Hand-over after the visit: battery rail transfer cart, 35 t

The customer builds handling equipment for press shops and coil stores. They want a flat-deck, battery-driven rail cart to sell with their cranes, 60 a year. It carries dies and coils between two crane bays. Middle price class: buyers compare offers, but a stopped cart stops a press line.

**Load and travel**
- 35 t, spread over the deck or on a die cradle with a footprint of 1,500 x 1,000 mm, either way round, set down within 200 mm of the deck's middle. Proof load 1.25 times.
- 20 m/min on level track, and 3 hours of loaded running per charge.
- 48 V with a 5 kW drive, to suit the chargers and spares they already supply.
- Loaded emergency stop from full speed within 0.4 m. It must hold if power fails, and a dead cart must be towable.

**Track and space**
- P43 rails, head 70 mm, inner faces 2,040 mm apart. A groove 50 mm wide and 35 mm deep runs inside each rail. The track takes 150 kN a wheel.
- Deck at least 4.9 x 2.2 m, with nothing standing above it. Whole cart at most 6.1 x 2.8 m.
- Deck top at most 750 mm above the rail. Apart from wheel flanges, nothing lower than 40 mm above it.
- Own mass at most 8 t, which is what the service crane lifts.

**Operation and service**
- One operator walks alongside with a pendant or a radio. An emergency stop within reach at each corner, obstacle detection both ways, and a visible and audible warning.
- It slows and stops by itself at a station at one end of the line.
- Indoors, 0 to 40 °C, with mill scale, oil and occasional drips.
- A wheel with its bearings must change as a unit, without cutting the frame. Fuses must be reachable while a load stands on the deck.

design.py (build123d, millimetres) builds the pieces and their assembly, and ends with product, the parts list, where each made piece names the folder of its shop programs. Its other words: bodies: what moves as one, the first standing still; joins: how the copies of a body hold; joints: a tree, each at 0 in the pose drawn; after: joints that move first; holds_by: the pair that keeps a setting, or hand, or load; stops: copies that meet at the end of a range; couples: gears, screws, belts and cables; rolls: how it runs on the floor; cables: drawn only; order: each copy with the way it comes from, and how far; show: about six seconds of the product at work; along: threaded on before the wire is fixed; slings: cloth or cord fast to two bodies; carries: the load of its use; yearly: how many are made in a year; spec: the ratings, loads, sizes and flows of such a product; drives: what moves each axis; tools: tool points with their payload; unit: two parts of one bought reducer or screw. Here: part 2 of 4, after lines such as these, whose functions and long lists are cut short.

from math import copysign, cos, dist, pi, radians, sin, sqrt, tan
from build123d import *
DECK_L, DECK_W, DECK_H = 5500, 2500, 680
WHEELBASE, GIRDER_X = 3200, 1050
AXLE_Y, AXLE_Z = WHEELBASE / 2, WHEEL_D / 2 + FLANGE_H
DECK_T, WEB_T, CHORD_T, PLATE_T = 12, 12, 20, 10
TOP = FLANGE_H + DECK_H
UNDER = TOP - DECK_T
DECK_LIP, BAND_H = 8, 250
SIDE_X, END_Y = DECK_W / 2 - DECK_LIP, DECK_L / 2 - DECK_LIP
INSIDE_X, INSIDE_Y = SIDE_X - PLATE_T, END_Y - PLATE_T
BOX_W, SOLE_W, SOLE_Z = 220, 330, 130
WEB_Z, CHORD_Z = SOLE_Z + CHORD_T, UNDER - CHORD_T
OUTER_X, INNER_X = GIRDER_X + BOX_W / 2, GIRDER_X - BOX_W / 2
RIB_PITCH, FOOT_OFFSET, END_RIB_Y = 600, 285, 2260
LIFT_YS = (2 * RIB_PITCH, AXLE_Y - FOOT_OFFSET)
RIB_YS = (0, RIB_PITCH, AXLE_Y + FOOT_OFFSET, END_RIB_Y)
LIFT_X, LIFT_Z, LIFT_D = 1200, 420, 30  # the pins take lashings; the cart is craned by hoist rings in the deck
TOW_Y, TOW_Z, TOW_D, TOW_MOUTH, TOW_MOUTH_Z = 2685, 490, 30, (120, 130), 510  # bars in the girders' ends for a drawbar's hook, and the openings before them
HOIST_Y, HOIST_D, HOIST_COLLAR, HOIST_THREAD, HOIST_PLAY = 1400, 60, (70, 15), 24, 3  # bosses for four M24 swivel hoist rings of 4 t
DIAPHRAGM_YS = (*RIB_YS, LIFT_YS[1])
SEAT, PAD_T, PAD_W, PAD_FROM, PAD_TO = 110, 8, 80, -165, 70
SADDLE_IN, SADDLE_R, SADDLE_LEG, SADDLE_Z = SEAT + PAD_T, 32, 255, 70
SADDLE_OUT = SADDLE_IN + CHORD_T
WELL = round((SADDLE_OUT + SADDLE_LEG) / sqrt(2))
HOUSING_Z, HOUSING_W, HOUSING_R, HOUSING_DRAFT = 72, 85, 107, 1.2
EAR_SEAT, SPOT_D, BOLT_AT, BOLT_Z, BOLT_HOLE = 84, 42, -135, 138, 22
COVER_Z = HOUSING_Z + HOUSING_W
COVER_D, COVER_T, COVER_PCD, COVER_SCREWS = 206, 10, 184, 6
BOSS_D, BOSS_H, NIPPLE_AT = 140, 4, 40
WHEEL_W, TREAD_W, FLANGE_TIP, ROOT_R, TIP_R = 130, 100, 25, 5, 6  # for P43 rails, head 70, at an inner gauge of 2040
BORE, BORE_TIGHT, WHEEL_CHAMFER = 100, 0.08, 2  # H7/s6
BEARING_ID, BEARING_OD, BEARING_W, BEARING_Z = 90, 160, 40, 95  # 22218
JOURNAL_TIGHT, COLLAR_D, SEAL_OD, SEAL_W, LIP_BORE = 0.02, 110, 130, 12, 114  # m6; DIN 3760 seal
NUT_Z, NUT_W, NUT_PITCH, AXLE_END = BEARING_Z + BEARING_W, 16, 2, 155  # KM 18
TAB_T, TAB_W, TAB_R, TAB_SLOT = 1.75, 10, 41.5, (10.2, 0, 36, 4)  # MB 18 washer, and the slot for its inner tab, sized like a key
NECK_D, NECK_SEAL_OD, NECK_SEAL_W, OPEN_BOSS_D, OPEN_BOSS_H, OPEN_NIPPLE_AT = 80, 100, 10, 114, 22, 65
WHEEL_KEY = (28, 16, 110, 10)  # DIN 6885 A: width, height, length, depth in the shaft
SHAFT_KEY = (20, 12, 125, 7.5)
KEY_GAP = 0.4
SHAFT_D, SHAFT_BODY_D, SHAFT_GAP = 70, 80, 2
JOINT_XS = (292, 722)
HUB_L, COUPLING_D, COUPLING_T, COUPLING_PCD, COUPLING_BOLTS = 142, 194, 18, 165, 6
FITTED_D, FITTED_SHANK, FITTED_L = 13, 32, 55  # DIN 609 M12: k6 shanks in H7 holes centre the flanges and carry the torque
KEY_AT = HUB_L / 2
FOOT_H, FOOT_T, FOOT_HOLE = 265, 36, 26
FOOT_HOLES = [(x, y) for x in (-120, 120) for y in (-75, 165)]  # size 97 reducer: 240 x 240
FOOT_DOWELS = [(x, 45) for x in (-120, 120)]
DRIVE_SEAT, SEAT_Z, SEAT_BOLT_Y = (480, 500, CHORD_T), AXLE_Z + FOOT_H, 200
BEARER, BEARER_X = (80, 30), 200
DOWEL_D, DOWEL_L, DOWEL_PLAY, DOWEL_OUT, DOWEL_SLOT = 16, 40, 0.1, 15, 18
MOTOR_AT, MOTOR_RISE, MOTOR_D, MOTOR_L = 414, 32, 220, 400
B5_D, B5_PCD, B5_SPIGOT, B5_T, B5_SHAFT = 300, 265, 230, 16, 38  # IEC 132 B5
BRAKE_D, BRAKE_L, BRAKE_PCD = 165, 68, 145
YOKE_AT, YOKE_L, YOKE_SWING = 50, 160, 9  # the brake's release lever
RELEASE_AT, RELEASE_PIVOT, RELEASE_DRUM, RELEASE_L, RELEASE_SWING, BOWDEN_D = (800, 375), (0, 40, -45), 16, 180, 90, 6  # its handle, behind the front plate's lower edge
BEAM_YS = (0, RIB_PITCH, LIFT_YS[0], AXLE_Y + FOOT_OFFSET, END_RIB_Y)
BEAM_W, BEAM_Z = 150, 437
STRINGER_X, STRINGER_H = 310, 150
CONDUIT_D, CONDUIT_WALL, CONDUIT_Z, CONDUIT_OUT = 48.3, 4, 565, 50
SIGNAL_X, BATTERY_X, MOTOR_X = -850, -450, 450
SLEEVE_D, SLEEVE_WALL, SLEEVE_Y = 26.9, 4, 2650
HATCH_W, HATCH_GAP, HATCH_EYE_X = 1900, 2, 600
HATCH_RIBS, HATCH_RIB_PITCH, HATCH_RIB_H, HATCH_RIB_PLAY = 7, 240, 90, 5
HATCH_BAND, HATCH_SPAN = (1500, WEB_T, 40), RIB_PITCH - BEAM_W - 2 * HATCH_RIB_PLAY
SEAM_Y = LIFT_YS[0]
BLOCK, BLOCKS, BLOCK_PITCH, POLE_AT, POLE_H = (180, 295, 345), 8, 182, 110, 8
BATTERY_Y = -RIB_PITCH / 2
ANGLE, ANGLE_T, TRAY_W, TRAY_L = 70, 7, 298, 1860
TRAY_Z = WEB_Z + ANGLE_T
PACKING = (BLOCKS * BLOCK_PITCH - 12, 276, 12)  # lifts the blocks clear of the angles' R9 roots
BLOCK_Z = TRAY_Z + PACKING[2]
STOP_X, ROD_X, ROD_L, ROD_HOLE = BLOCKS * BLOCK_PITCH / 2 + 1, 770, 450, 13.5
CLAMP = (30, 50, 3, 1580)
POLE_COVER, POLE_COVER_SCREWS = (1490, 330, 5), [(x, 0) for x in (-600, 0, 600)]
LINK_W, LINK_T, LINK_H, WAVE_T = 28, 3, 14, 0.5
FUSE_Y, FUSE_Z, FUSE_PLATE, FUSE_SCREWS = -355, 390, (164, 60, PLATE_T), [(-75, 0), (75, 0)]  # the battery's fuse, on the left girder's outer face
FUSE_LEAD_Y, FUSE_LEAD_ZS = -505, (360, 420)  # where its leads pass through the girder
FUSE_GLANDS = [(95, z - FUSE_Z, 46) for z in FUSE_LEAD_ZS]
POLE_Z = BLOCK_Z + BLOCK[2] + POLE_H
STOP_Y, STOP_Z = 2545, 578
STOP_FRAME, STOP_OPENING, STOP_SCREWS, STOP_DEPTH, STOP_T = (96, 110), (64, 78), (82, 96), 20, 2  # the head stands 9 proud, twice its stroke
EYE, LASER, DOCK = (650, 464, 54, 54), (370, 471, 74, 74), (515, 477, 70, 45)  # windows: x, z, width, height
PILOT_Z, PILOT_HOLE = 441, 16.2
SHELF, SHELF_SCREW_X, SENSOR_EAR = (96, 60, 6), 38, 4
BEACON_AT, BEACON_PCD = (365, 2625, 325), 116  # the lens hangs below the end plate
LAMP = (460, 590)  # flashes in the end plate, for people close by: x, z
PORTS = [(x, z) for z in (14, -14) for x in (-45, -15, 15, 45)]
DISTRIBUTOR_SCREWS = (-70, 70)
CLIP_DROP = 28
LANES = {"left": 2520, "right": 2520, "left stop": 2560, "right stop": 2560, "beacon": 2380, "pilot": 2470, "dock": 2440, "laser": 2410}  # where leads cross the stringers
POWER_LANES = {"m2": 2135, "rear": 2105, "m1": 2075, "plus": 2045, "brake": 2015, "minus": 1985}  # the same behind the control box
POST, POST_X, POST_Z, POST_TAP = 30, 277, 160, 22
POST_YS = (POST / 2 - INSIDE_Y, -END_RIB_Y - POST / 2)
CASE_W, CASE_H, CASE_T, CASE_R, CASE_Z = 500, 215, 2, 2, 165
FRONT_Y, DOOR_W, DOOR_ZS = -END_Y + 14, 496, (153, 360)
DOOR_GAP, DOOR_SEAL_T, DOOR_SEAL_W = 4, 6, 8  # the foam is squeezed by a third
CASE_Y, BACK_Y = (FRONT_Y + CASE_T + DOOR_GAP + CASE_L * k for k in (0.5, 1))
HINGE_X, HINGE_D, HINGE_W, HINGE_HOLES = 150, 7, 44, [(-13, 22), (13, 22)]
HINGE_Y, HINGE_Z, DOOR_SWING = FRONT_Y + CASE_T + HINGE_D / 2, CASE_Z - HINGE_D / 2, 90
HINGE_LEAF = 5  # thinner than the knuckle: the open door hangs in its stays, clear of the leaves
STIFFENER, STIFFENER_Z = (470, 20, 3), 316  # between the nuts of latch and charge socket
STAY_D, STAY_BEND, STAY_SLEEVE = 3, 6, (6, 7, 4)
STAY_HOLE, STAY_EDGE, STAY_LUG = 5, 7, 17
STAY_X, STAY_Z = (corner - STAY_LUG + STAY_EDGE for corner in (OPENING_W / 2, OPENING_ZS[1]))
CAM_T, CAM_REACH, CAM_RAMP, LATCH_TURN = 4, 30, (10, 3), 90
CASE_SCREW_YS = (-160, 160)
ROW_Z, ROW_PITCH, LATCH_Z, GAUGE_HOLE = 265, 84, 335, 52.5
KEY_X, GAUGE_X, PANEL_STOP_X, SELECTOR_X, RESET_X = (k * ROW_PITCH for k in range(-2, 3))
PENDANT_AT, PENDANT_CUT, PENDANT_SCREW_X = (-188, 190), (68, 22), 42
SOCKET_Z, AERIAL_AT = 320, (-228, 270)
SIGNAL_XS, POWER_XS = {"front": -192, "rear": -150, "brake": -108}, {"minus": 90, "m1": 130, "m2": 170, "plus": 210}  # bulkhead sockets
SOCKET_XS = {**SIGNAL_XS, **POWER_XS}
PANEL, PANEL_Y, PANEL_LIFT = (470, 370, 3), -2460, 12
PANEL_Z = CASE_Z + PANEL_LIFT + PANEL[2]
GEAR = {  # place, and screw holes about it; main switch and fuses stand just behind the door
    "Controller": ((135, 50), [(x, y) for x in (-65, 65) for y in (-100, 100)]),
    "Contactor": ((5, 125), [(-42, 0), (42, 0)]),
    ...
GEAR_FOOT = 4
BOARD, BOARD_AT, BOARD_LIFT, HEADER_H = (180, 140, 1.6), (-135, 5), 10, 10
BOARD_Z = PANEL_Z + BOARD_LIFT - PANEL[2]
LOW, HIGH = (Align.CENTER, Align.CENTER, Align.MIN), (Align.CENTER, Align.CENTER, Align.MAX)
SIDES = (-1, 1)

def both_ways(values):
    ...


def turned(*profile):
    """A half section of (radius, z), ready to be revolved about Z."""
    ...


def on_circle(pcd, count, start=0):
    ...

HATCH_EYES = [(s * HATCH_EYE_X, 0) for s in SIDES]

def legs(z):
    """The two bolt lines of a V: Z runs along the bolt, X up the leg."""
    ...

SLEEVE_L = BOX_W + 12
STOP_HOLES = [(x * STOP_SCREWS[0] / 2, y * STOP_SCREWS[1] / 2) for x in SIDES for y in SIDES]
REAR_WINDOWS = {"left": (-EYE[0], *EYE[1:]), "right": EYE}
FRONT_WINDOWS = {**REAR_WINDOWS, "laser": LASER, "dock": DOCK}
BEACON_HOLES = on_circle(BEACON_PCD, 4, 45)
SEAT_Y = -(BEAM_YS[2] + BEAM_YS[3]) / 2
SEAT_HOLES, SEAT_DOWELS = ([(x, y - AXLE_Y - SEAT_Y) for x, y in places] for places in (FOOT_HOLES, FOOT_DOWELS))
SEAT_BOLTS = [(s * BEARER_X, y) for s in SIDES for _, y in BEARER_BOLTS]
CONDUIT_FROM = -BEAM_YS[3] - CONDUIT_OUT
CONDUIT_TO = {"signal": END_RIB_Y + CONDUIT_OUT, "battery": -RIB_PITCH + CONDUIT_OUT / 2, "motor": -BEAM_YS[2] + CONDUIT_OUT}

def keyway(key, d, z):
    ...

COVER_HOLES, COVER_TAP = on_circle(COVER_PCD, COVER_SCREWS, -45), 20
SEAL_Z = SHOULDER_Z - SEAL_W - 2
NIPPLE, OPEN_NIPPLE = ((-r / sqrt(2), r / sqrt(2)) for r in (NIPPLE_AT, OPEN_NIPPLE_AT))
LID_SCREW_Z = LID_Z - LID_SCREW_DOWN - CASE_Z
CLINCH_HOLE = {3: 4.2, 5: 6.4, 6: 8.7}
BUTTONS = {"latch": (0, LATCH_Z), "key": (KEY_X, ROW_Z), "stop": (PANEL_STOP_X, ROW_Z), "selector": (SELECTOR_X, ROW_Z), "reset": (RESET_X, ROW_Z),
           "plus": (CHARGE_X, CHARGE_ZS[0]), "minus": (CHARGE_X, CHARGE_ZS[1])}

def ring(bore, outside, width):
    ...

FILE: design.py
def make_inner_ring():
    # The two rings share the rollers' room between them
    return ring(BEARING_ID, (BEARING_ID + BEARING_OD) / 2 - 0.1, BEARING_W)


def make_outer_ring():
    return ring((BEARING_ID + BEARING_OD) / 2, BEARING_OD, BEARING_W)


def lip_seal(bore, outside, width):
    r, big = bore / 2, outside / 2
    with BuildPart() as seal:
        revolve(turned((r + 1, 0), (big, 0), (big, width), (big - 2, width), (big - 2, 2.5), (r + 3, 2.5), (r + 3, width - 2), (r + 1, width - 2), (r, width - 3), (r, width - 4), (r + 1, width - 6)), axis=Axis.Z)
    return seal.part


def make_lock_nut():
    with BuildPart() as nut:
        revolve(turned((BEARING_ID / 2, 0), (54, 0), (60, 3), (60, NUT_W), (BEARING_ID / 2, NUT_W)), axis=Axis.Z)
        with PolarLocations(60, 4):
            Box(8, 10, NUT_W, align=LOW, mode=Mode.SUBTRACT)
    return nut.part


def make_tab_washer():
    """One outer tab is bent into a slot of the nut, with a drift from the housing's mouth."""
    with BuildPart() as washer:
        with BuildSketch():
            Circle(108 / 2)
            with PolarLocations(57, 17):
                Rectangle(12, 8)
            Circle(BEARING_ID / 2 + 0.1, mode=Mode.SUBTRACT)
            with Locations((TAB_R, 0)):
                Rectangle(8, TAB_W, align=(Align.MIN, Align.CENTER))
        extrude(amount=TAB_T)
        with Locations((57.5, 0)):
            Box(TAB_T, 8, 7, align=LOW)
        with Locations((57.5 + TAB_T / 2, 0)):
            Box(10, 8, TAB_T, align=(Align.MIN, Align.CENTER, Align.MIN), mode=Mode.SUBTRACT)
    return washer.part


def parallel_key(key):
    width, height, length, _ = key
    with BuildPart() as bar:
        with BuildSketch():
            SlotOverall(length, width)
        extrude(amount=height)
    return bar.part


def edge_bush(d, wall):
    """Pushed into a tube's end, which is z = 0."""
    bore = d / 2 - wall
    with BuildPart() as bush:
        revolve(turned((bore - 1.2, -10), (bore + 0.02, -10), (bore + 0.02, 0), (d / 2, 0), (d / 2, 3), (bore, 3), (bore - 1.2, 1.5)), axis=Axis.Z)
    return bush.part


def make_clamp_plug():
    width, height, wall, _ = CLAMP
    with BuildPart() as plug:
        with BuildSketch():
            RectangleRounded(height, width, 2 * wall)
        extrude(amount=4)
        with BuildSketch():
            RectangleRounded(height - 2 * wall + 0.04, width - 2 * wall + 0.04, wall)
        extrude(amount=-12)
    return plug.part


def make_nipple():
    with BuildPart() as nipple:
        revolve(turned((0, -6), (4, -6), (4, 0), (2.2, 3), (2.2, 6), (3.2, 7.5), (2.2, 10), (0, 10)), axis=Axis.Z)
        with BuildSketch():
            RegularPolygon(9 / 2, 6, major_radius=False)
        extrude(amount=3)
    return nipple.part


# ======== Bought: drive. The reducer's origin lies on the axle, its Y toward the motor.
COUPLING_HOLES, B5_HOLES, BRAKE_HOLES = on_circle(COUPLING_PCD, COUPLING_BOLTS, 30), on_circle(B5_PCD, 4, 45), on_circle(BRAKE_PCD, 3, 30)


def coupling_half(sleeve_d):
    """z = 0 is the bolted face."""
    width, height, _, depth = SHAFT_KEY
    with BuildPart() as half:
        Cylinder(COUPLING_D / 2, COUPLING_T, align=LOW)
        Cylinder(sleeve_d / 2, 85, align=LOW)
        Cylinder(105 / 2, HUB_L, align=LOW)
        Hole(SHAFT_D / 2)
        Box(SHAFT_D / 2 + height - depth + KEY_GAP, width, HUB_L, align=(Align.MIN, Align.CENTER, Align.MIN), mode=Mode.SUBTRACT)
        with Locations(*COUPLING_HOLES):
            Hole(FITTED_D / 2)
    return half.part


INPUT = Plane((0, MOTOR_AT, MOTOR_RISE), (1, 0, 0), (0, 1, 0))


def make_reducer_case():
    neck, roof = MOTOR_AT - 90, FOOT_H - FOOT_T
    with BuildPart() as case:
        with BuildSketch(Plane.YZ) as side:
            Circle(150)
            Polygon((0, -150), (neck, -90), (neck, 155), (215, roof), (-150, roof), (-150, 0), align=None)
        extrude(amount=135, both=True)
        with Locations(*[(s * 138, 0, roof) for s in SIDES]):
            Box(100, 800, 90, align=HIGH, mode=Mode.SUBTRACT)  # pockets for the nuts and their spanner
        Cylinder(100, 290, rotation=(0, 90, 0))
        with Locations((0, 45, FOOT_H)):
            Box(290, 310, FOOT_T, align=HIGH)
        with Locations(INPUT):
            Cylinder(B5_D / 2, 20, align=HIGH)
            Cylinder(90, 100, align=HIGH)
        with BuildSketch(Plane.YZ):
            add(side.sketch_local)
            offset(amount=-14)
            with Locations((0, 125)):
                Rectangle(800, 200, align=LOW[1:], mode=Mode.SUBTRACT)
        extrude(amount=110, both=True, mode=Mode.SUBTRACT)
        Cylinder(80.1 / 2, 290, rotation=(0, 90, 0), mode=Mode.SUBTRACT)
        with Locations(INPUT):
            Cylinder(B5_SPIGOT / 2, 5, align=HIGH, mode=Mode.SUBTRACT)
            Cylinder(74 / 2, 20, align=HIGH, mode=Mode.SUBTRACT)
            Cylinder(60.1 / 2, 120, align=HIGH, mode=Mode.SUBTRACT)
            with Locations(*B5_HOLES):
                Cylinder(12 / 2, 20, align=HIGH, mode=Mode.SUBTRACT)
        for places, d in ((FOOT_HOLES, FOOT_HOLE), (FOOT_DOWELS, DOWEL_D)):
            with Locations(*[(x, y, FOOT_H) for x, y in places]):
                Cylinder(d / 2, FOOT_T, align=HIGH, mode=Mode.SUBTRACT)
    return case.part


def make_reducer_output():
    with BuildPart() as output:
        Cylinder((SHAFT_D + JOURNAL_TIGHT) / 2, 2 * (JOINT_XS[0] - SHAFT_GAP))
        Cylinder(80 / 2, 2 * (JOINT_XS[0] - HUB_L))
        Cylinder(100 / 2, 219.8)
        with Locations((0, 0, 22.2)):
            Cylinder(120, 65, align=LOW)  # last wheel of the three stages
        for side in SIDES:
            add(keyway(SHAFT_KEY, SHAFT_D, side * (JOINT_XS[0] - KEY_AT)), mode=Mode.SUBTRACT)
    return output.part


def make_reducer_input():
    """Hollow for the motor's shaft and key; z = 0 is the motor flange."""
    with BuildPart() as shaft:
        revolve(turned((0, -330), (22, -330), (22, -120), (36, -120), (36, -104.1), (30, -104.1), (30, -19.9), (36, -19.9), (36, -6), (B5_SHAFT / 2, -6), (B5_SHAFT / 2, -82), (0, -82)), axis=Axis.Z)
        Box(B5_SHAFT / 2 + 3.3, 10, 82, align=(Align.MIN, Align.CENTER, Align.MAX), mode=Mode.SUBTRACT)
    return shaft.part


MOTOR_GLANDS, SPEED_GLAND = {"m1": (155, -60, 270), "m2": (155, -60, 320)}, (155, 20, 365)


def make_motor_stator():
    with BuildPart() as stator:
        revolve(turned((20.05, -4), (B5_SPIGOT / 2, -4), (B5_SPIGOT / 2, 0), (B5_D / 2, 0), (B5_D / 2, B5_T), (MOTOR_D / 2 - 10, B5_T), (MOTOR_D / 2 - 10, 45), (MOTOR_D / 2, 45),
                       (MOTOR_D / 2, MOTOR_L - 15), (MOTOR_D / 2 - 15, MOTOR_L), (20.05, MOTOR_L), (20.05, MOTOR_L - 30), (67, MOTOR_L - 30), (67, 30), (20.05, 30)), axis=Axis.Z)
        with Locations((140, 0, 295)):
            Box(80, 80, 110)  # terminal box
        with Locations(*MOTOR_GLANDS.values()):
            Cylinder(12, 20, rotation=(-90, 0, 0), align=LOW)
        with Locations(SPEED_GLAND):
            Cylinder(7, 15, align=HIGH)
        with Locations(*B5_HOLES):
            Cylinder(14.5 / 2, B5_T, align=LOW, mode=Mode.SUBTRACT)
        with Locations(*[(x, y, MOTOR_L) for x, y in BRAKE_HOLES]):
            Cylinder(8 / 2, 18, align=HIGH, mode=Mode.SUBTRACT)
    return stator.part


def make_motor_rotor():
    with BuildPart() as rotor:
        revolve(turned((0, -80), (B5_SHAFT / 2, -80), (B5_SHAFT / 2, -5), (20, -5), (20, 30.1), (28, 30.1), (28, 60), (66, 60), (66, 280), (45, 280), (45, 350), (28, 350),
                       (28, MOTOR_L - 30.1), (20, MOTOR_L - 30.1), (20, MOTOR_L + 1), (12.5, MOTOR_L + 1), (12.5, MOTOR_L + 35), (0, MOTOR_L + 35)), axis=Axis.Z)
        with Locations((B5_SHAFT / 2, 0, -43)):
            Box(6, 10, 66)  # the keys come fitted
        with Locations((12.5, 0, MOTOR_L + 18)):
            Box(6, 8, 28)
    return rotor.part


BRAKE_GLAND, BRAKE_SOCKET, BOWDEN_SEAT = (BRAKE_D / 2 + 35, -10, 20), (BRAKE_D / 2 + 35, 20, 20), (0, -YOKE_L, -20)


def make_brake_body():
    with BuildPart() as brake:
        revolve(turned((64, 0), (BRAKE_D / 2, 0), (BRAKE_D / 2, BRAKE_L), (20, BRAKE_L), (20, 40), (26, 40), (26, 13.2), (64, 13.2)), axis=Axis.Z)
        with Locations((0, 4 - BRAKE_D / 2, 6)):
            Box(24, YOKE_L - BRAKE_D / 2 + 16, 8, align=(Align.CENTER, Align.MAX, Align.CENTER))  # abutment of the release cable
        with Locations(BOWDEN_SEAT):
            Cylinder(6, 25, align=LOW)
            Cylinder(BOWDEN_D / 2 + 0.1, 30, align=LOW, mode=Mode.SUBTRACT)
        with Locations((BRAKE_D / 2 + 6, 5, 20)):
            Box(28, 50, 30)  # terminal box
        with Locations(BRAKE_GLAND, BRAKE_SOCKET):
            Cylinder(8, 18, rotation=(0, -90, 0), align=LOW)
        with Locations(*[(s * BRAKE_D / 2, 0, YOKE_AT) for s in SIDES]):
            Cylinder(8.1 / 2, 20, rotation=(0, 90, 0), mode=Mode.SUBTRACT)
        with Locations(*BRAKE_HOLES):
            Hole(9 / 2)
    return brake.part


def make_brake_lever():
    """Its pivots lie on the X axis."""
    inner = BRAKE_D / 2 + 3
    with BuildPart() as lever:
        with BuildSketch():
            Circle(inner + 8)
            Rectangle(14, YOKE_L + 8, align=HIGH[1:])
            Circle(inner, mode=Mode.SUBTRACT)
            with Locations((0, 8)):
                Rectangle(2 * BRAKE_D, BRAKE_D, align=LOW[1:], mode=Mode.SUBTRACT)
        extrude(amount=4, both=True)
        with GridLocations(BRAKE_D - 0.2, 0, 2, 1):
            Cylinder(8 / 2, 19.6, rotation=(0, 90, 0))
    return lever.part


def make_release_base():
    """Hangs under a shelf, like the sensors."""
    _, y, z = RELEASE_PIVOT
    with BuildPart() as base:
        Box(2 * SHELF_SCREW_X + 14, 20, SENSOR_EAR, align=HIGH)
        with GridLocations(2 * SHELF_SCREW_X, 0, 2, 1):
            Hole(5.5 / 2)
        with Locations((0, y / 2)):
            Box(52, y + 20, 10, align=HIGH)
        with Locations((0, y)):
            Box(52, 24, 26 - z, align=HIGH)
        with BuildSketch(Plane(RELEASE_PIVOT, (1, 0, 0), (0, -1, 0))):
            Circle(RELEASE_DRUM + 4)
            with Locations((8, 8)):
                Rectangle(40, 40, align=Align.MAX)
        extrude(amount=4.1, both=True, mode=Mode.SUBTRACT)
        with Locations(RELEASE_PIVOT):
            Cylinder(10.1 / 2, 24, rotation=(90, 0, 0), mode=Mode.SUBTRACT)
        with Locations((-RELEASE_DRUM, y)):
            Cylinder(6, 20, align=LOW)
            Cylinder(BOWDEN_D / 2 + 0.1, -2 * z, mode=Mode.SUBTRACT)
    return base.part


def make_release_handle():
    """Pulled down past centre, it holds the brake off for towing."""
    with BuildPart() as handle:
        Cylinder(RELEASE_DRUM - BOWDEN_D / 2, 8, rotation=(90, 0, 0))
        Cylinder(10 / 2, 24, rotation=(90, 0, 0))
        Box(RELEASE_L, 8, 16, align=(Align.MAX, Align.CENTER, Align.CENTER))
        with Locations((-RELEASE_L, 0, 0)):
            Cylinder(11, 100, rotation=(0, 90, 0), align=LOW)
        fillet(handle.edges().sort_by(Axis.X)[0], 4)
    return handle.part


def make_brake_disc():
    with BuildPart() as disc:
        revolve(turned((12.5, 1), (62, 1), (62, 13), (24, 13), (24, 35), (12.5, 35)), axis=Axis.Z)
        Box(15.8, 8, 35, align=(Align.MIN, Align.CENTER, Align.MIN), mode=Mode.SUBTRACT)
    return disc.part


# ======== Bought: battery and switchgear, standing on z = 0
def make_battery():
    with BuildPart() as battery:
        Box(*BLOCK, align=LOW)
        fillet(battery.edges().filter_by(Axis.Z), 8)
        with Locations(*[(0, s * POLE_AT, BLOCK[2] + POLE_H) for s in SIDES]):
            Cylinder(11, POLE_H, align=HIGH)
            Cylinder(8 / 2, 18, align=HIGH, mode=Mode.SUBTRACT)
    return battery.part


def make_battery_link():
    """Flexible cable, moulded into an insulating cup at each eye."""
    with BuildPart() as link:
        with Locations((0, 0, LINK_H / 2)):
            Cylinder(6, BLOCK_PITCH, rotation=(0, 90, 0))
        with GridLocations(BLOCK_PITCH, 0, 2, 1):
            Cylinder(LINK_W / 2, LINK_H, align=LOW)
            Hole(9 / 2)
            with Locations((0, 0, LINK_T)):
                Cylinder(LINK_W / 2 - 3, LINK_H, align=LOW, mode=Mode.SUBTRACT)
    return link.part


def make_side_fuse():
    """Screwed to its plate on the girder; the cover comes off toward the cart's side."""
    with BuildPart() as fuse:
        Box(FUSE_PLATE[0], 40, GEAR_FOOT, align=LOW)
        Box(130, 80, 58, align=LOW)
        with Locations(*FUSE_GLANDS):
            Cylinder(9, 32, rotation=(0, -90, 0), align=LOW)
        with Locations(*FUSE_SCREWS):
            Hole(5.5 / 2)
    return fuse.part


LUG_L = 45


def make_lug():
    with BuildPart() as lug:
        with BuildSketch():
            SlotCenterPoint((8, 0), (0, 0), 20)
            Circle(8.4 / 2, mode=Mode.SUBTRACT)
        extrude(amount=LINK_T)
        with Locations((LUG_L, 0, 6.5)):
            Cylinder(6.5, 26, rotation=(0, -90, 0), align=LOW)
    return lug.part


TERMINALS = {  # the top of each stud or plug
    "Controller": {"b+": (-45, -70, 85), "b-": (-45, 50, 85), "m1": (-5, 50, 85), "m2": (35, 50, 85), "logic": (-55, 10, 85), "key": (-20, -15, 85), "aux-": (-10, -45, 85), "charge-": (45, -70, 85)},
    "Contactor": {"in": (-15, -8, 100), "out": (15, -8, 100), "coil": (-24, 16, 100)},
    "Main switch": {"in": (42, 22, 60), "out": (-42, 22, 60)},
    "Fuse holder": {"in": (30, 0, 45), "charge+": (8, -8, 45), "control": (-14, -8, 45), "out": (-39, 8, 45)},
    "Converter": {"in+": (0, -42, 50), "in-": (22, 0, 50), "key": (22, 25, 50), "gauge": (-22, -20, 50), "out": (-22, 10, 50)},
    "Receiver": {"lead": (-13, 12, 58), "aerial": (-40, 0, 58)},
    "Safety relay": {"lead": (-42, 0, 100)},
}


def switchgear(name, foot, body):
    with BuildPart() as unit:
        with BuildSketch():
            RectangleRounded(*foot, 5)
            with Locations(*GEAR[name][1]):
                Circle(5.5 / 2, mode=Mode.SUBTRACT)
        extrude(amount=GEAR_FOOT)
        with BuildSketch():
            RectangleRounded(*body[:2], 6)
        extrude(amount=body[2])
        for x, y, z in TERMINALS[name].values():
            with Locations((x, y, body[2])):
                Cylinder(6, z - body[2], align=LOW)
    return unit.part


# ======== Bought: controls. z = 0 bears on the panel, and the threaded barrel points to -z.
BARREL_D, BARREL_L = 22, 40


def control(*head):
    with BuildPart() as unit:
        revolve(turned((0, -BARREL_L), (BARREL_D / 2 - 2, -BARREL_L), (BARREL_D / 2 - 2, -18), (BARREL_D / 2, -18), (BARREL_D / 2, 0), *head, (0, head[-1][1])), axis=Axis.Z)
    return unit.part


def make_stop_button():
    with BuildPart() as button:
        add(control((15, 0), (15, 8), (10, 10), (10, 16), (20, 18), (20, 29)))
        fillet(button.edges().sort_by(Axis.Z)[-1], 7)
    return button.part


def make_key_switch():
    with BuildPart() as switch:
        add(control((15, 0), (15, 9), (12, 12), (9, 12), (9, 16)))
        with BuildSketch(Plane.YZ):
            with Locations((0, 19)):
                Rectangle(9, 10)
            with Locations((0, 32)):
                Circle(11)
            with Locations((0, 37)):
                Circle(2.5, mode=Mode.SUBTRACT)
        extrude(amount=1.2, both=True)
    return switch.part


def make_selector():
    with BuildPart() as switch:
        add(control((15, 0), (15, 9), (13, 12), (11, 12), (11, 14)))
        Box(7, 24, 26, align=LOW)
        Cylinder(BARREL_D / 2, 1, align=LOW)
    return switch.part


def make_reset_button():
    return control((15, 0), (15, 10), (13, 12), (11, 12), (11, 14))


def make_charge_socket():
    with BuildPart() as socket:
        add(control((15, 0), (15, 4), (12, 5), (12, 22)))
        with Locations((0, 0, 22)):
            Cylinder(4.5, 20, align=HIGH, mode=Mode.SUBTRACT)
    return socket.part


MAIN_SPINDLE = (0, -8, 45)


def make_main_switch():
    with BuildPart() as switch:
        add(switchgear("Main switch", (130, 70), (100, 66, MAIN_SPINDLE[2])))
        with Locations(MAIN_SPINDLE):
            Box(8, 8, 20, align=LOW)
    return switch.part


def fluted_knob(d, foot, top):
    with BuildPart() as knob:
        revolve(turned((0, foot), (d / 2, foot), (d / 2, (foot + top) / 2), (d / 2 - 4, top), (0, top)), axis=Axis.Z)
        with PolarLocations(d / 2 + 4, 6):
            Cylinder(6, top, align=LOW, mode=Mode.SUBTRACT)
    return knob.part


def make_main_knob():
    with BuildPart() as knob:
        add(fluted_knob(44, 1, 24))
        Box(7.96, 7.96, 20, align=LOW, mode=Mode.SUBTRACT)
    return knob.part


CAM_Z = -2 * CASE_T - DOOR_GAP


def make_latch_housing():
    with BuildPart() as housing:
        revolve(turned((6.05, CAM_Z + 0.1), (BARREL_D / 2, CAM_Z + 0.1), (BARREL_D / 2, 0), (14, 0), (14, 3), (6.05, 3)), axis=Axis.Z)
        with BuildSketch(Plane.XY.offset(3)):
            SlotArc(CenterArc((0, 0), 10, 0, LATCH_TURN, mode=Mode.PRIVATE), 3.05)
        extrude(amount=-2, mode=Mode.SUBTRACT)
    return housing.part


def make_latch_knob():
    with BuildPart() as knob:
        add(fluted_knob(36, 3.1, 22))
        with Locations((0, 0, CAM_Z)):
            Cylinder(6, 4 - CAM_Z, align=LOW)
            Box(8, 8, CAM_T - 0.1, align=HIGH)
        with Locations((10, 0, 1.2)):
            Cylinder(3 / 2, 3, align=LOW)  # stop peg
        with Locations((0, 0, CAM_Z - CAM_T)):
            Cylinder(6 / 2, 15, align=LOW, mode=Mode.SUBTRACT)
    return knob.part


def make_latch_cam():
    """Its ramp rides up behind the door frame, and draws the door onto its gasket."""
    run, rise = CAM_RAMP
    with BuildPart() as cam:
        with BuildSketch(Plane.XZ.offset(10)):
            Polygon((-8, -CAM_T), (6 + run, -CAM_T), (6 + run, -rise), (6, 0), (-8, 0), align=None)
        extrude(amount=-CAM_REACH - 10)
        Box(8.05, 8.05, CAM_T, align=HIGH, mode=Mode.SUBTRACT)
    return cam.part


def make_hinge_block():
    """The pin lies on the X axis."""
    with BuildPart() as block:
        Cylinder(HINGE_D / 2, HINGE_W, rotation=(0, 90, 0))
        with Locations((0, 0, HINGE_D / 2)):
            Box(HINGE_W, 32, HINGE_LEAF, align=(Align.CENTER, Align.MIN, Align.MAX))
        Cylinder(4.1 / 2, HINGE_W, rotation=(0, 90, 0), mode=Mode.SUBTRACT)
        with Locations(*HINGE_HOLES):
            Hole(6.6 / 2)
    return block.part


def make_hinge_eye():
    with BuildPart() as eye:
        Cylinder(4 / 2, HINGE_W + 2, rotation=(0, 90, 0))
        with GridLocations(HINGE_W + 15.2, 0, 2, 1):
            Cylinder(HINGE_D / 2 - 0.3, 15, rotation=(0, 90, 0))
            Box(15, HINGE_D / 2, HINGE_D - 0.6, align=(Align.CENTER, Align.MAX, Align.CENTER))
    return eye.part


def make_door_stay():
    """Looped through the door frame and the stiffener. The hinge pin lies on the Z axis; X runs into the box, and Y up."""
    upper = Vector(DOOR_GAP + (CASE_T - HINGE_D) / 2, STAY_Z - HINGE_Z)
    lower = Vector(STIFFENER[1] - STAY_EDGE - HINGE_D / 2, STIFFENER_Z - HINGE_Z)
    loop = STAY_EDGE + 2
    reach = loop + STAY_SLEEVE[0] / 2 - 1
    taut = dist((upper.X, upper.Y), (-lower.Y, lower.X)) - 2 * reach  # between the sleeves, with the door level
    start, end = upper - (0, reach), lower + (reach, 0)
    near, far, top = end.X + STAY_BEND + 1, end.X + 3 * (STAY_BEND + 1), start.Y - STAY_BEND - 1
    bight = (2 * far - start.X - end.X + start.Y + end.Y - taut - 5 * (2 - pi / 2) * STAY_BEND) / 2
    with BuildLine() as slack:
        FilletPolyline(start, (start.X, top), (far, top), (far, bight), (near, bight), (near, end.Y), end, radius=STAY_BEND)
    with BuildSketch() as loops:
        with Locations(upper - (0, loop / 2)):
            RectangleRounded(CASE_T + STAY_D, loop, 2)
        with Locations(lower + (loop / 2, 0)):
            RectangleRounded(loop, STIFFENER[2] + STAY_D, 2)
    with BuildPart() as stay:
        with Locations(Location(start, (0, 0, 90)), Location(end)):
            Box(*STAY_SLEEVE)
        for path in (*loops.wires(), slack.wire()):
            with BuildSketch(Plane(path @ 0, (0, 0, 1), path % 0)):
                Circle(STAY_D / 2)
            sweep(path=path)
    return stay.part


def make_gauge():
    with BuildPart() as gauge:
        revolve(turned((0, -45), (26, -45), (26, 0), (29, 0), (29, 3), (26, 6), (23, 6), (23, 3), (0, 3)), axis=Axis.Z)
        with Locations((0, 0, 3)):
            Box(30, 10, 1, mode=Mode.SUBTRACT)  # bar display
    return gauge.part


def make_pendant_socket():
    with BuildPart() as socket:
        with BuildSketch():
            RectangleRounded(96, 32, 4)
            with GridLocations(2 * PENDANT_SCREW_X, 0, 2, 1):
                Circle(4.5 / 2, mode=Mode.SUBTRACT)
        extrude(amount=4)
        with BuildSketch():
            RectangleRounded(72, 26, 4)
        extrude(amount=24)
        Box(PENDANT_CUT[0] - 3, PENDANT_CUT[1] - 3, 18, align=HIGH)
        with Locations((0, 0, 17)):
            Box(56, 32, 4)  # locking lever
        with Locations((30, 0, 22)):
            Cylinder(5, 36, rotation=(90, 0, 0))
    return socket.part


def make_flashing_lamp():
    """Its lens ends level with the deck's edge."""
    return control((30, 0), (30, 6), (28, DECK_LIP))


def make_pilot_lamp():
    with BuildPart() as lamp:
        revolve(turned((0, -35), (6, -35), (6, -20), (8, -20), (8, 0), (9.5, 0), (9.5, 2), (6, 5), (0, 5)), axis=Axis.Z)
    return lamp.part


AERIAL_THREAD = 12


def make_aerial():
    with BuildPart() as aerial:
        revolve(turned((0, -AERIAL_THREAD), (6, -AERIAL_THREAD), (6, 0), (10, 0), (10, 12), (5, 18), (4, 80), (0, 80)), axis=Axis.Z)
    return aerial.part


def edge_clip(eye):
    """Knocked onto a plate's lower edge, which is z = 0; its eye lies along X."""
    with BuildPart() as clip:
        with BuildSketch(Plane.XZ):
            with Locations((0, -1)):
                Rectangle(WEB_T + 2, 16, align=LOW[1:])
                Rectangle(4, CLIP_DROP - eye / 2 - 2, align=HIGH[1:])
            Rectangle(WEB_T - 0.04, 16, align=LOW[1:], mode=Mode.SUBTRACT)
        extrude(amount=5, both=True)
        with BuildSketch(Plane.YZ):
            with Locations((0, -CLIP_DROP)):
                Circle(eye / 2 + 3.5)
        extrude(amount=2, both=True)
        with Locations((0, 0, -CLIP_DROP)):
            Cylinder(eye / 2, 4, rotation=(0, 90, 0), mode=Mode.SUBTRACT)
    return clip.part


SOCKET_THREAD, SOCKET_TAIL, PLUG_END = 12, 26, 66


def bulkhead_socket():
    with BuildPart() as socket:
        revolve(turned((0, -SOCKET_TAIL), (7, -SOCKET_TAIL), (7, -SOCKET_THREAD), (10, -SOCKET_THREAD), (10, 24), (9, 25), (0, 25)), axis=Axis.Z)
        with BuildSketch():
            RegularPolygon(24 / 2, 6, major_radius=False)
        extrude(amount=5)
        with Locations((10, 0, 5)):
            Box(3, 3, 16, align=LOW)  # key
    return socket.part


def cable_plug():
    with BuildPart() as body:
        revolve(turned((10.05, 6), (14, 6), (14, 28), (11, 30), (11, PLUG_END - 6), (8, PLUG_END), (0, PLUG_END), (0, 25), (10.05, 25)), axis=Axis.Z)
        with Locations((10, 0, 5)):
            Box(3.2, 3.2, 17, align=LOW, mode=Mode.SUBTRACT)
    return body.part


# ======== Bought: sensors and beacons, hanging under z = 0 and looking along -Y
SENSOR_L, SENSOR_PLUG = 56, 15


def sensor_body(width, height):
    """The upper half of its face is cut back for the optics."""
    with BuildPart() as body:
        Box(width, SENSOR_L, height, align=HIGH)
        with Locations((0, -SENSOR_L / 2, 0)):
            Box(width, 24, height * 0.6, align=HIGH, mode=Mode.SUBTRACT)
        Box(2 * SHELF_SCREW_X + 14, 20, SENSOR_EAR, align=HIGH)
        with GridLocations(2 * SHELF_SCREW_X, 0, 2, 1):
            Hole(5.5 / 2)
        with Locations((0, SENSOR_L / 2, -20)):
            Cylinder(7, SENSOR_PLUG, rotation=(-90, 0, 0), align=LOW)
    return body.part


def sensor_optics(width, height):
    with BuildPart() as optics:
        with Locations((0, 6 - SENSOR_L / 2, 0)):
            Box(width, 12, height * 0.6, align=HIGH)
        with Locations((0, -SENSOR_L / 2, -height * 0.3)):
            Cylinder(height * 0.22, 4, rotation=(90, 0, 0), mode=Mode.SUBTRACT)
    return optics.part


BEACON_GLAND, LAMP_GLAND = (-75, 0, -22), (0, 75, -22)  # the second feeds the lamp in the end plate


def make_beacon_base():
    with BuildPart() as base:
        revolve(turned((0, 0), (68, 0), (68, -6), (50, -6), (50, -40), (0, -40)), axis=Axis.Z)
        with Locations(*BEACON_HOLES):
            Hole(6.6 / 2)
        with Locations(LAMP_GLAND):
            Cylinder(8, 28, rotation=(90, 0, 0), align=LOW)
        with Locations(BEACON_GLAND):
            Cylinder(8, 28, rotation=(0, 90, 0), align=LOW)
        with PolarLocations(46, 4):  # guard
            with Locations((0, 0, -40)):
                Box(4, 4, 114, align=HIGH)
        with Locations((0, 0, -152)):
            Box(92, 4, 4)
            Box(4, 92, 4)
        for z in (-75, -115):
            revolve(turned((45, z), (49, z), (49, z - 4), (45, z - 4)), axis=Axis.Z)
    return base.part


def make_beacon_lens():
    with BuildPart() as lens:
        with Locations((0, 0, -40)):
            Cylinder(40, 100, align=HIGH)
        fillet(lens.edges().sort_by(Axis.Z)[0], 30)
    return lens.part


PORT_H, TRUNK_AT = 55, (0, -45, 14)


def make_distributor():
    with BuildPart() as block:
        Box(160, 56, GEAR_FOOT, align=LOW)
        Box(124, 56, 26, align=LOW)
        with Locations(*PORTS):
            Cylinder(7.5, PORT_H, align=LOW)  # keyed M12 plugs
        with Locations(TRUNK_AT):
            Cylinder(10, 18, rotation=(-90, 0, 0), align=LOW)
        with Locations(*[(x, 0) for x in DISTRIBUTOR_SCREWS]):
            Hole(5.5 / 2)
    return block.part


# ======== Bought: fasteners
HEXAGONS = {4: (7, 2.8, 3.2), 8: (13, 5.3, 6.8), 10: (16, 6.4, 8.4), 12: (18, 7.5, 10.8), 20: (30, 12.5, 18), 24: (36, 15, 21.5)}  # across flats, head, nut
CAPS = {5: (8.5, 4), 6: (10, 5), 8: (13, 6)}  # head, key
PANS = {3: (5.6, 2.4), 4: (8, 3.1), 5: (9.5, 3.7), 6: (12, 4.6)}


def hex_bolt(d, length):
    with BuildPart() as bolt:
        with BuildSketch():
            RegularPolygon(HEXAGONS[d][0] / 2, 6, major_radius=False)
        extrude(amount=HEXAGONS[d][1])
        Cylinder(d / 2, length, align=HIGH)
    return bolt.part


def make_fitted_bolt():
    with BuildPart() as bolt:
        add(hex_bolt(12, FITTED_L))
        Cylinder(FITTED_D / 2, FITTED_SHANK, align=HIGH)
    return bolt.part


def nut(d, flats=None, height=None):
    with BuildPart() as body:
        with BuildSketch():
            RegularPolygon((flats or HEXAGONS[d][0]) / 2, 6, major_radius=False)
            Circle(d / 2, mode=Mode.SUBTRACT)
        extrude(amount=height or HEXAGONS[d][2])
    return body.part


def nylon_nut(d):
    flats, _, height = HEXAGONS[d]
    with BuildPart() as body:
        add(nut(d))
        with Locations((0, 0, height)):
            Cone(0.47 * flats, 0.4 * flats, 0.3 * d, align=LOW)
        Hole(d / 2)
    return body.part


def cap_screw(d, length):
    with BuildPart() as screw:
        Cylinder(CAPS[d][0] / 2, d, align=LOW)
        Cylinder(d / 2, length, align=HIGH)
        with BuildSketch(Plane.XY.offset(d)):
            RegularPolygon(CAPS[d][1] / 2, 6, major_radius=False)
        extrude(amount=-d / 2, mode=Mode.SUBTRACT)
    return screw.part


def pan_screw(d, length):
    head, height = PANS[d]
    with BuildPart() as screw:
        revolve(turned((0, -length), (d / 2, -length), (d / 2, 0), (head / 2, 0), (head / 2, 0.45 * height), (0.3 * head, height), (0, height)), axis=Axis.Z)
        with Locations((0, 0, height)):
            Box(d, d / 5, height, mode=Mode.SUBTRACT)
            Box(d / 5, d, height, mode=Mode.SUBTRACT)
    return screw.part


def make_button_screw():
    with BuildPart() as screw:
        revolve(turned((0, -20), (4, -20), (4, 0), (7, 0), (7, 0.7), (6, 2.2), (2.9, 4.4), (0, 4.4)), axis=Axis.Z)
        with BuildSketch(Plane.XY.offset(4.4)):
            RegularPolygon(5 / 2, 6, major_radius=False)
        extrude(amount=-2.6, mode=Mode.SUBTRACT)
    return screw.part


def set_screw(d, length):
    with BuildPart() as screw:
        Cylinder(d / 2, length, align=HIGH)
        with BuildSketch():
            RegularPolygon(d / 4, 6, major_radius=False)
        extrude(amount=-0.39 * length, mode=Mode.SUBTRACT)
    return screw.part


def make_dowel():
    with BuildPart() as dowel:
        Cylinder(DOWEL_D / 2, DOWEL_L, align=LOW)
        chamfer(dowel.edges().filter_by(GeomType.CIRCLE), DOWEL_D / 10)
    return dowel.part


def clinch_nut(d, outside, height):
    with BuildPart() as body:
        Cylinder(outside / 2, height, align=LOW)
        Cylinder(CLINCH_HOLE[d] / 2, 0.9, align=HIGH)
        Hole(d / 2)
    return body.part


def make_tie_rod():
    with BuildPart() as rod:
        Cylinder(12 / 2, ROD_L, align=HIGH)
    return rod.part


# ======== Places. Each piece has a table of its copies; the keys say side (s), end (e) and so on.
X, Y, Z = Vector(1, 0, 0), Vector(0, 1, 0), Vector(0, 0, 1)
FLIP = Rot(180, 0, 0)
CORNERS = [(s, e) for s in SIDES for e in SIDES]
DRIVEN = -1


def frame(origin, x_dir, z_dir):
    return Plane(origin, x_dir, z_dir).location


def lengthwise(x, y=0, z=0, way=1):
    return frame((x, y, z), Y * way, X * way)


def crosswise(y, x=0, z=0, way=1):
    return frame((x, y, z), X * way, -Y * way)


def fastened(places, holes, z=0, turn=Location()):
    """A copy in each hole of each place."""
    return {(*key, n): place * Pos(x, y, z) * turn for key, place in places.items() for n, (x, y) in enumerate(holes)}


def shifted(places, by):
    return {key: place * by for key, place in places.items()}


def only(places, test):
    return {key: place for key, place in places.items() if test(*key)}


def one(place):
    return {(): place}


def bay(a, b):
    return [lengthwise(s * STRINGER_X, (a + b) / 2, UNDER - STRINGER_H / 2) for s in SIDES]


def stringers(*bays):
    return {(s, a, b): place for a, b in bays for s, place in zip(SIDES, bay(a, b))}


def mirrored(a, b):
    return [(-b, -a), (a, b)]


ALL_BEAMS, DECK_Z = both_ways(BEAM_YS), TOP - DECK_T / 2
MID_BEAMS, END_BEAMS = ALL_BEAMS[1:-1], (ALL_BEAMS[0], ALL_BEAMS[-1])
HUBS = {(s, e): frame((s * GIRDER_X, e * AXLE_Y, AXLE_Z), Z, X * s) for s, e in CORNERS}
VEES = {(s, e, k): frame((s * GIRDER_X, e * AXLE_Y, AXLE_Z), Z, X * s * k) * Rot(0, 0, -45) for s, e in CORNERS for k in SIDES}  # k = 1 outside
LEGS = {(*key, n): vee * leg for key, vee in VEES.items() for n, leg in enumerate(legs(BOLT_Z))}
OPEN = only(VEES, lambda s, e, k: e == DRIVEN and k == -1)
BLIND = only(VEES, lambda *key: key not in OPEN)
DRIVE_HUBS, IDLE_HUBS = only(HUBS, lambda s, e: e == DRIVEN), only(HUBS, lambda s, e: e != DRIVEN)
REDUCER = Pos(0, DRIVEN * AXLE_Y, AXLE_Z)
MOTOR = REDUCER * INPUT.location
BRAKE = MOTOR * Pos(0, 0, MOTOR_L)
YOKE = BRAKE * Pos(0, 0, YOKE_AT)
RELEASE = Pos(RELEASE_AT[0], SHELF[1] / 2 - INSIDE_Y, RELEASE_AT[1])
HANDLE = RELEASE * Pos(RELEASE_PIVOT)
SEAT_UNDER = Pos(0, SEAT_Y, SEAT_Z)
HOISTS = {(s, e): Pos(s * GIRDER_X, e * HOIST_Y, TOP) for s, e in CORNERS}
HATCHES = {(y,): Pos(0, y, DECK_Z) for y in (BATTERY_Y, BATTERY_Y - RIB_PITCH)}

def on_shaft(x, way):
    return REDUCER * frame((x, 0, 0), Z, X * way)


def key_seat(key, d, z):
    return frame((d / 2 - key[3], 0, z), Z, X)


GEAR_HALVES = {(s, n): on_shaft(s * x, s * way) for s in SIDES for n, (x, way) in enumerate(zip(JOINT_XS, SIDES))}
RIGID_HALVES = shifted(GEAR_HALVES, FLIP)
BLOCK_XS = [(n - (BLOCKS - 1) / 2) * BLOCK_PITCH for n in range(BLOCKS)]
POLES = {(n, e): Pos(x, BATTERY_Y + e * POLE_AT, POLE_Z) for n, x in enumerate(BLOCK_XS) for e in SIDES}
PLUS_POLE, MINUS_POLE = POLES[0, -1], POLES[BLOCKS - 1, -1]
LUGS = {(-1,): PLUS_POLE * Rot(0, 0, -90), (1,): MINUS_POLE * Rot(0, 0, -90)}
SIDE_FUSE = lengthwise(-OUTER_X - PLATE_T, FUSE_Y, FUSE_Z, -1)
RODS = {(s,): Pos(s * ROD_X, BATTERY_Y, 0) for s in SIDES}
CLAMP_TOP = BLOCK_Z + BLOCK[2] + CLAMP[1]
COVER_TOP = Pos(0, BATTERY_Y, CLAMP_TOP + POLE_COVER[2])
STOPS = {(s, e): lengthwise(s * SIDE_X, e * STOP_Y, STOP_Z, s) for s, e in CORNERS}
STOP_FLOORS = shifted(STOPS, Pos(0, 0, STOP_T - STOP_DEPTH))
SENSORS = {(e, name): Rot(0, 0, 90 + 90 * e) * Pos(x, SHELF[1] / 2 - INSIDE_Y, z + height / 2)
           for e, windows in zip(SIDES, (FRONT_WINDOWS, REAR_WINDOWS)) for name, (x, z, _, height) in windows.items()}
EYES, LASERS, DOCKS = (only(SENSORS, lambda e, name: name in names) for names in (REAR_WINDOWS, ["laser"], ["dock"]))
PILOT = crosswise(-END_Y, DOCK[0], PILOT_Z)
LAMPS = {(e,): Rot(0, 0, 90 + 90 * e) * crosswise(-END_Y, *LAMP) for e in SIDES}
FRONT_ONLY = ("pilot", "dock", "laser")
CLIPS = {(e, name): Rot(0, 0, 90 + 90 * e) * Pos(-STRINGER_X if "left" in name else STRINGER_X, -y, UNDER - STRINGER_H)
         for e in SIDES for name, y in LANES.items() if e == -1 or name not in FRONT_ONLY}
POWER_SIDES = {name: -1 if name in ("plus", "minus", "rear") else 1 for name in POWER_LANES}
BRACKETS = {(e,): Rot(0, 0, 90 + 90 * e) * Pos(BEACON_AT[0], -BEACON_AT[1], BEACON_AT[2]) for e in SIDES}
BEACONS = shifted(BRACKETS, Rot(0, 0, -90))
SHELF_HOLES = [(s * SHELF_SCREW_X, 0) for s in SIDES]
SHELVES = {**SENSORS, (-1, "release"): RELEASE}
POSTS = {(s, n): Pos(s * POST_X, y, POST_Z) for s in SIDES for n, y in enumerate(POST_YS)}
HINGES = {(s,): Pos(s * HINGE_X, HINGE_Y, HINGE_Z) for s in SIDES}
DISTRIBUTORS = {(e,): crosswise(e * (END_RIB_Y + WEB_T / 2), 0, CONDUIT_Z, -e) for e in SIDES}
CASE, PANEL_TOP = Pos(0, CASE_Y, CASE_Z), Pos(0, PANEL_Y, PANEL_Z)
FACIA = crosswise(FRONT_Y)
CONTROLS = {name: FACIA * Pos(x, z) for name, (x, z) in BUTTONS.items()}
GAUGE, PENDANT = FACIA * Pos(GAUGE_X, ROW_Z), FACIA * Pos(*PENDANT_AT)
PENDANT_HOLES = [(s * PENDANT_SCREW_X, 0) for s in SIDES]
SOCKETS = {(name,): crosswise(BACK_Y, x, SOCKET_Z, -1) for name, x in SOCKET_XS.items()}
POWER_SOCKETS, SIGNAL_SOCKETS = (only(SOCKETS, lambda name: name in names) for names in (POWER_XS, SIGNAL_XS))
AERIAL = crosswise(BACK_Y, *AERIAL_AT, -1)
LID_SCREWS = {(s, y): lengthwise(s * CASE_W / 2, CASE_Y + y, CASE_Z + LID_SCREW_Z, s) for s in SIDES for y in CASE_SCREW_YS}
UNITS = {name: PANEL_TOP * Pos(*place) for name, (place, _) in GEAR.items()}
RELAY_BOARD = Pos(BOARD_AT[0], PANEL_Y + BOARD_AT[1], BOARD_Z)
BEHIND = Pos(0, 0, -CASE_T) * FLIP

PLACES = {
    "Chord": {(s,): Pos(s * GIRDER_X, 0, CHORD_Z + CHORD_T / 2) for s in SIDES},
    "Lifting boss": HOISTS,
    "Girder web": {(s, k): lengthwise(s * (GIRDER_X + k * (BOX_W - WEB_T) / 2)) for s, k in CORNERS},
    "Diaphragm": {(s, y): crosswise(y, s * GIRDER_X, (WEB_Z + CHORD_Z) / 2) for s in SIDES for y in both_ways(DIAPHRAGM_YS)},
    "Middle sole": {(s,): Pos(s * GIRDER_X, 0, SOLE_Z + CHORD_T / 2) for s in SIDES},
    "End sole": {(s, e): Pos(s * GIRDER_X, e * (AXLE_Y + WELL), SOLE_Z) * Rot(0, 0, 90 - 90 * e) for s, e in CORNERS},
    "Saddle": shifted(VEES, Pos(0, 0, SADDLE_Z)),
    "Left pad": shifted(only(LEGS, lambda s, e, k, n: n == 0), Pos(0, 0, SEAT)),
    "Right pad": shifted(only(LEGS, lambda s, e, k, n: n == 1), Pos(0, 0, SEAT)),
    "Sleeve": {**{(s, e): lengthwise(s * GIRDER_X - SLEEVE_L / 2, e * SLEEVE_Y, STOP_Z) for s, e in CORNERS},
               **{(s, "fuse", z): lengthwise(s * GIRDER_X - SLEEVE_L / 2, FUSE_LEAD_Y, z) for s in SIDES for z in FUSE_LEAD_ZS}},  # on both sides, so that the webs are alike
    "Towing bar": {(s, e): lengthwise(s * GIRDER_X, e * TOW_Y, TOW_Z) for s, e in CORNERS},
    "Rib": {(s, y): crosswise(y, s * OUTER_X, 0, s) for s in SIDES for y in both_ways(RIB_YS)},
    "Lifting rib": {(s, e, y): crosswise(e * y, s * OUTER_X, 0, s) for s, e in CORNERS for y in LIFT_YS},
    "Lifting pin": {(s, e): crosswise(e * sum(LIFT_YS) / 2, s * LIFT_X, LIFT_Z) for s, e in CORNERS},
    "Apex gusset": {(s, e): crosswise(e * AXLE_Y, s * OUTER_X, 0, s) for s, e in CORNERS},
    "Leg gusset": {(s, e, k): Pos(s * OUTER_X, e * AXLE_Y, AXLE_Z) * Rot(45 * k, 0, 0) * crosswise(0, 0, SADDLE_OUT, s) for s, e in CORNERS for k in SIDES},
    "Beam web": {(y,): crosswise(y) for y in MID_BEAMS},
    "End beam web": {(y,): crosswise(y) for y in END_BEAMS},
    "Beam cap": {(y,): Pos(0, y, CHORD_Z + CHORD_T / 2) for y in ALL_BEAMS},
    "Beam flange": {(y,): Pos(0, y, BEAM_Z + CHORD_T / 2) for y in ALL_BEAMS},
    "Middle stringer": stringers(BEAM_YS[:2], BEAM_YS[1:3]),
    "Axle stringer": stringers(*mirrored(*BEAM_YS[2:4])),
    "Short stringer": stringers(*mirrored(*BEAM_YS[3:5])),
    "End stringer": {(s, e * END_RIB_Y): lengthwise(s * STRINGER_X, e * (END_RIB_Y + WEB_T / 2 + INSIDE_Y) / 2, UNDER - STRINGER_H / 2, e) for s, e in CORNERS},
    "Seat bearer": {(s,): SEAT_UNDER * Pos(s * BEARER_X, 0, CHORD_T + BEARER[1] / 2) for s in SIDES},
    "Drive seat": one(SEAT_UNDER * Pos(0, 0, CHORD_T / 2)),
    "Signal conduit": one(crosswise(CONDUIT_FROM, SIGNAL_X, CONDUIT_Z, -1)),
    "Battery conduit": one(crosswise(CONDUIT_FROM, BATTERY_X, CONDUIT_Z, -1)),
    "Motor conduit": one(crosswise(CONDUIT_FROM, MOTOR_X, CONDUIT_Z, -1)),
    "Battery rail": {(e,): Pos(0, BATTERY_Y + e * (TRAY_W / 2 + ANGLE_T), WEB_Z) * Rot(0, 0, 90 + 90 * e) for e in SIDES},
    "Battery stop": {(s,): Pos(s * STOP_X, BATTERY_Y, TRAY_Z) * Rot(0, 0, -90 * s) for s in SIDES},
    "Fuse plate": one(SIDE_FUSE * Pos(0, 0, -PLATE_T / 2)),
    "Side band": {(s,): lengthwise(s * (SIDE_X - PLATE_T / 2)) for s in SIDES},
    "Front plate": one(crosswise(PLATE_T / 2 - END_Y)),
    "Rear plate": one(crosswise(END_Y - PLATE_T / 2)),
    "Shelf": shifted(SHELVES, Pos(0, 0, SHELF[2] / 2)),
    "Beacon bracket": BRACKETS,
    "Box post": POSTS,
    "End deck": {(e,): Pos(0, e * (DECK_L / 2 + SEAM_Y) / 2, DECK_Z) * Rot(0, 0, 90 - 90 * e) for e in SIDES},
    "Middle deck": one(Pos(0, SEAM_Y / 2, DECK_Z)),
    "Hatch deck": {(s,): Pos(s * (DECK_W + HATCH_W) / 4, -SEAM_Y / 2, DECK_Z) for s in SIDES},
    "Hatch": HATCHES,
    "Hatch rib": {(y, n): lengthwise((n - (HATCH_RIBS - 1) / 2) * HATCH_RIB_PITCH, y, UNDER) for y, in HATCHES for n in range(HATCH_RIBS)},
    "Hatch band": {(y, e): Pos(0, y + e * (HATCH_SPAN - HATCH_BAND[1]) / 2, UNDER - HATCH_BAND[2] / 2) for y, in HATCHES for e in SIDES},

    "Wheel": HUBS,
    "Drive axle": DRIVE_HUBS,
    "Idle axle": IDLE_HUBS,
    "Wheel key": shifted(HUBS, key_seat(WHEEL_KEY, BORE, 0)),
    "Spacer": shifted(HUBS, Pos(0, 0, WHEEL_W / 2)),
    "Housing": shifted(VEES, Pos(0, 0, HOUSING_Z)),
    "Housing seal": shifted(VEES, Pos(0, 0, HOUSING_Z + SEAL_Z + SEAL_W) * FLIP),  # its lip faces the wheel: spent grease gets out, and dirt stays out
    "Inner ring": shifted(VEES, Pos(0, 0, BEARING_Z)),
    "Outer ring": shifted(VEES, Pos(0, 0, BEARING_Z)),
    "Tab washer": shifted(VEES, Rot(0, 0, 45) * Pos(0, 0, NUT_Z)),
    "Lock nut": shifted(VEES, Rot(0, 0, 45) * Pos(0, 0, NUT_Z + TAB_T)),
    "Blind cover": shifted(BLIND, Pos(0, 0, COVER_Z)),
    "Open cover": shifted(OPEN, Pos(0, 0, COVER_Z)),
    "Cover seal": shifted(OPEN, Pos(0, 0, COVER_Z + OPEN_BOSS_H) * FLIP),
    "Cover screw": fastened(VEES, COVER_HOLES, COVER_Z + COVER_T),
    "Grease nipple": {**shifted(BLIND, Pos(*NIPPLE, COVER_Z + COVER_T + BOSS_H)), **shifted(OPEN, Pos(*OPEN_NIPPLE, COVER_Z + COVER_T))},
    "Housing bolt": shifted(LEGS, Pos(0, 0, EAR_SEAT) * FLIP),
    "Housing washer": shifted(LEGS, Pos(0, 0, SADDLE_OUT)),
    "Housing nut": shifted(LEGS, Pos(0, 0, SADDLE_OUT + 3)),

    "Reducer case": one(REDUCER),
    "Reducer output": one(on_shaft(0, 1)),
    "Reducer input": one(MOTOR),
    "Reducer washer": fastened(one(REDUCER), FOOT_HOLES, FOOT_H + CHORD_T),
    "Reducer bolt": fastened(one(REDUCER), FOOT_HOLES, FOOT_H + CHORD_T + 4),
    "Reducer nut": fastened(one(REDUCER), FOOT_HOLES, FOOT_H - FOOT_T, FLIP),
    "Dowel": {**fastened({("foot",): SEAT_UNDER}, SEAT_DOWELS, CHORD_T - DOWEL_L),
              **{("seat", s): SEAT_UNDER * Pos(s * BEARER_X, 0, CHORD_T - DOWEL_OUT) for s in SIDES}},
    "Seat washer": fastened(one(SEAT_UNDER), SEAT_BOLTS, 0, FLIP),
    "Seat bolt": fastened(one(SEAT_UNDER), SEAT_BOLTS, -3, FLIP),
    "Motor stator": one(MOTOR),
    "Motor rotor": one(MOTOR),
    "Motor bolt": fastened(one(MOTOR), B5_HOLES, B5_T),
    "Brake body": one(BRAKE),
    "Brake disc": one(BRAKE),
    "Brake lever": one(YOKE),
    "Release base": one(RELEASE),
    "Release handle": one(HANDLE),
    "Brake screw": fastened(one(BRAKE), BRAKE_HOLES, BRAKE_L),
    "Floating shaft": {(s,): on_shaft(s * sum(JOINT_XS) / 2, s) for s in SIDES},
    "Gear half": GEAR_HALVES,
    "Rigid half": RIGID_HALVES,
    "Shaft key": {(*key, n): halves[key] * key_seat(SHAFT_KEY, SHAFT_D, KEY_AT) for key in GEAR_HALVES for n, halves in enumerate((GEAR_HALVES, RIGID_HALVES))},
    "Coupling bolt": fastened(RIGID_HALVES, COUPLING_HOLES, COUPLING_T),
    "Coupling nut": fastened(RIGID_HALVES, COUPLING_HOLES, -COUPLING_T, FLIP),

    "Battery packing": one(Pos(0, BATTERY_Y, TRAY_Z + PACKING[2] / 2)),
    "Battery": {(n,): Pos(x, BATTERY_Y, BLOCK_Z) * Rot(0, 0, 180 * n) for n, x in enumerate(BLOCK_XS)},
    "Battery link": {(n,): Pos(x + BLOCK_PITCH / 2, BATTERY_Y + POLE_AT * (-1) ** n, POLE_Z) for n, x in enumerate(BLOCK_XS[:-1])},
    "Battery lug": LUGS,
    "Side fuse": one(SIDE_FUSE),
    "Fuse screw": fastened(one(SIDE_FUSE), FUSE_SCREWS, GEAR_FOOT),
    "Pole washer": shifted(POLES, Pos(0, 0, LINK_T)),
    "Pole screw": shifted(POLES, Pos(0, 0, LINK_T + WAVE_T)),
    "Battery clamp": one(Pos(0, BATTERY_Y, CLAMP_TOP - CLAMP[1] / 2)),
    "Clamp plug": {(s,): frame((s * CLAMP[3] / 2, BATTERY_Y, CLAMP_TOP - CLAMP[1] / 2), Z, X * s) for s in SIDES},
    "Tie rod": shifted(RODS, Pos(0, 0, TRAY_Z - 16 + ROD_L)),
    "Rod nut": {(s, n): rod * Pos(0, 0, z) for (s,), rod in RODS.items() for n, z in enumerate((TRAY_Z - HEXAGONS[12][2], TRAY_Z + ANGLE_T))},
    "Clamp nut": shifted(RODS, Pos(0, 0, CLAMP_TOP)),
    "Pole cover": one(Pos(0, BATTERY_Y, CLAMP_TOP + POLE_COVER[2] / 2)),
    "Pole cover washer": fastened(one(COVER_TOP), POLE_COVER_SCREWS),
    "Pole cover screw": fastened(one(COVER_TOP), POLE_COVER_SCREWS, 1.6),
    "Hatch plug": fastened(HATCHES, HATCH_EYES, DECK_T / 2),
    "Deck plug": HOISTS,

    "Conduit bush": {(name, e): crosswise(y, x, CONDUIT_Z, -e) for name, x in (("signal", SIGNAL_X), ("battery", BATTERY_X), ("motor", MOTOR_X))
                     for e, y in zip(SIDES, (CONDUIT_FROM, CONDUIT_TO[name]))},
    "Sleeve bush": {**{(s, e, k): lengthwise(s * (GIRDER_X + k * SLEEVE_L / 2), e * SLEEVE_Y, STOP_Z, s * k) for s, e, k in VEES},
                    **{(-1, "fuse", z, k): lengthwise(-GIRDER_X - k * SLEEVE_L / 2, FUSE_LEAD_Y, z, -k) for z in FUSE_LEAD_ZS for k in SIDES}},
    "Stop frame": shifted(STOPS, Pos(0, 0, STOP_T / 2)),
    "Stop cup": shifted(STOPS, Pos(0, 0, -STOP_DEPTH)),
    "Stop screw": fastened(STOPS, STOP_HOLES, STOP_T),
    "Stop button": {**STOP_FLOORS, ("box",): CONTROLS["stop"]},
    "Button nut": {**shifted(STOP_FLOORS, BEHIND), **{("box", name): place * BEHIND for name, place in CONTROLS.items()},
                   **{("lamp", *key): place * Pos(0, 0, -PLATE_T) * FLIP for key, place in LAMPS.items()}},
    "Photo eye": EYES,
    "Eye optics": EYES,
    "Range sensor": LASERS,
    "Range optics": LASERS,
    "Docking sensor": DOCKS,
    "Docking optics": DOCKS,
    "Sensor screw": fastened(SHELVES, SHELF_HOLES, -SENSOR_EAR, FLIP),
    "Pilot lamp": one(PILOT),
    "Pilot nut": one(PILOT * Pos(0, 0, -PLATE_T) * FLIP),
    "Flashing lamp": LAMPS,
    "Beacon base": BEACONS,
    "Beacon lens": BEACONS,
    "Beacon screw": fastened(BEACONS, BEACON_HOLES, -6, FLIP),
    "Cable clip": CLIPS,
    "Power clip": {(name,): Pos(POWER_SIDES[name] * STRINGER_X, -y, UNDER - STRINGER_H) for name, y in POWER_LANES.items()},
    "Distributor": DISTRIBUTORS,
    "Distributor screw": fastened(DISTRIBUTORS, [(x, 0) for x in DISTRIBUTOR_SCREWS], GEAR_FOOT),

    "Box tray": one(CASE),
    "Box front": one(crosswise(FRONT_Y + CASE_T / 2)),
    "Door gasket": one(crosswise(FRONT_Y + CASE_T + DOOR_SEAL_T / 2)),
    "Door stiffener": one(Pos(0, FRONT_Y + CASE_T, STIFFENER_Z)),
    "Door stay": {(s,): lengthwise(s * STAY_X, HINGE_Y, HINGE_Z) for s in SIDES},
    "Door frame": one(crosswise(FRONT_Y + 1.5 * CASE_T + DOOR_GAP)),
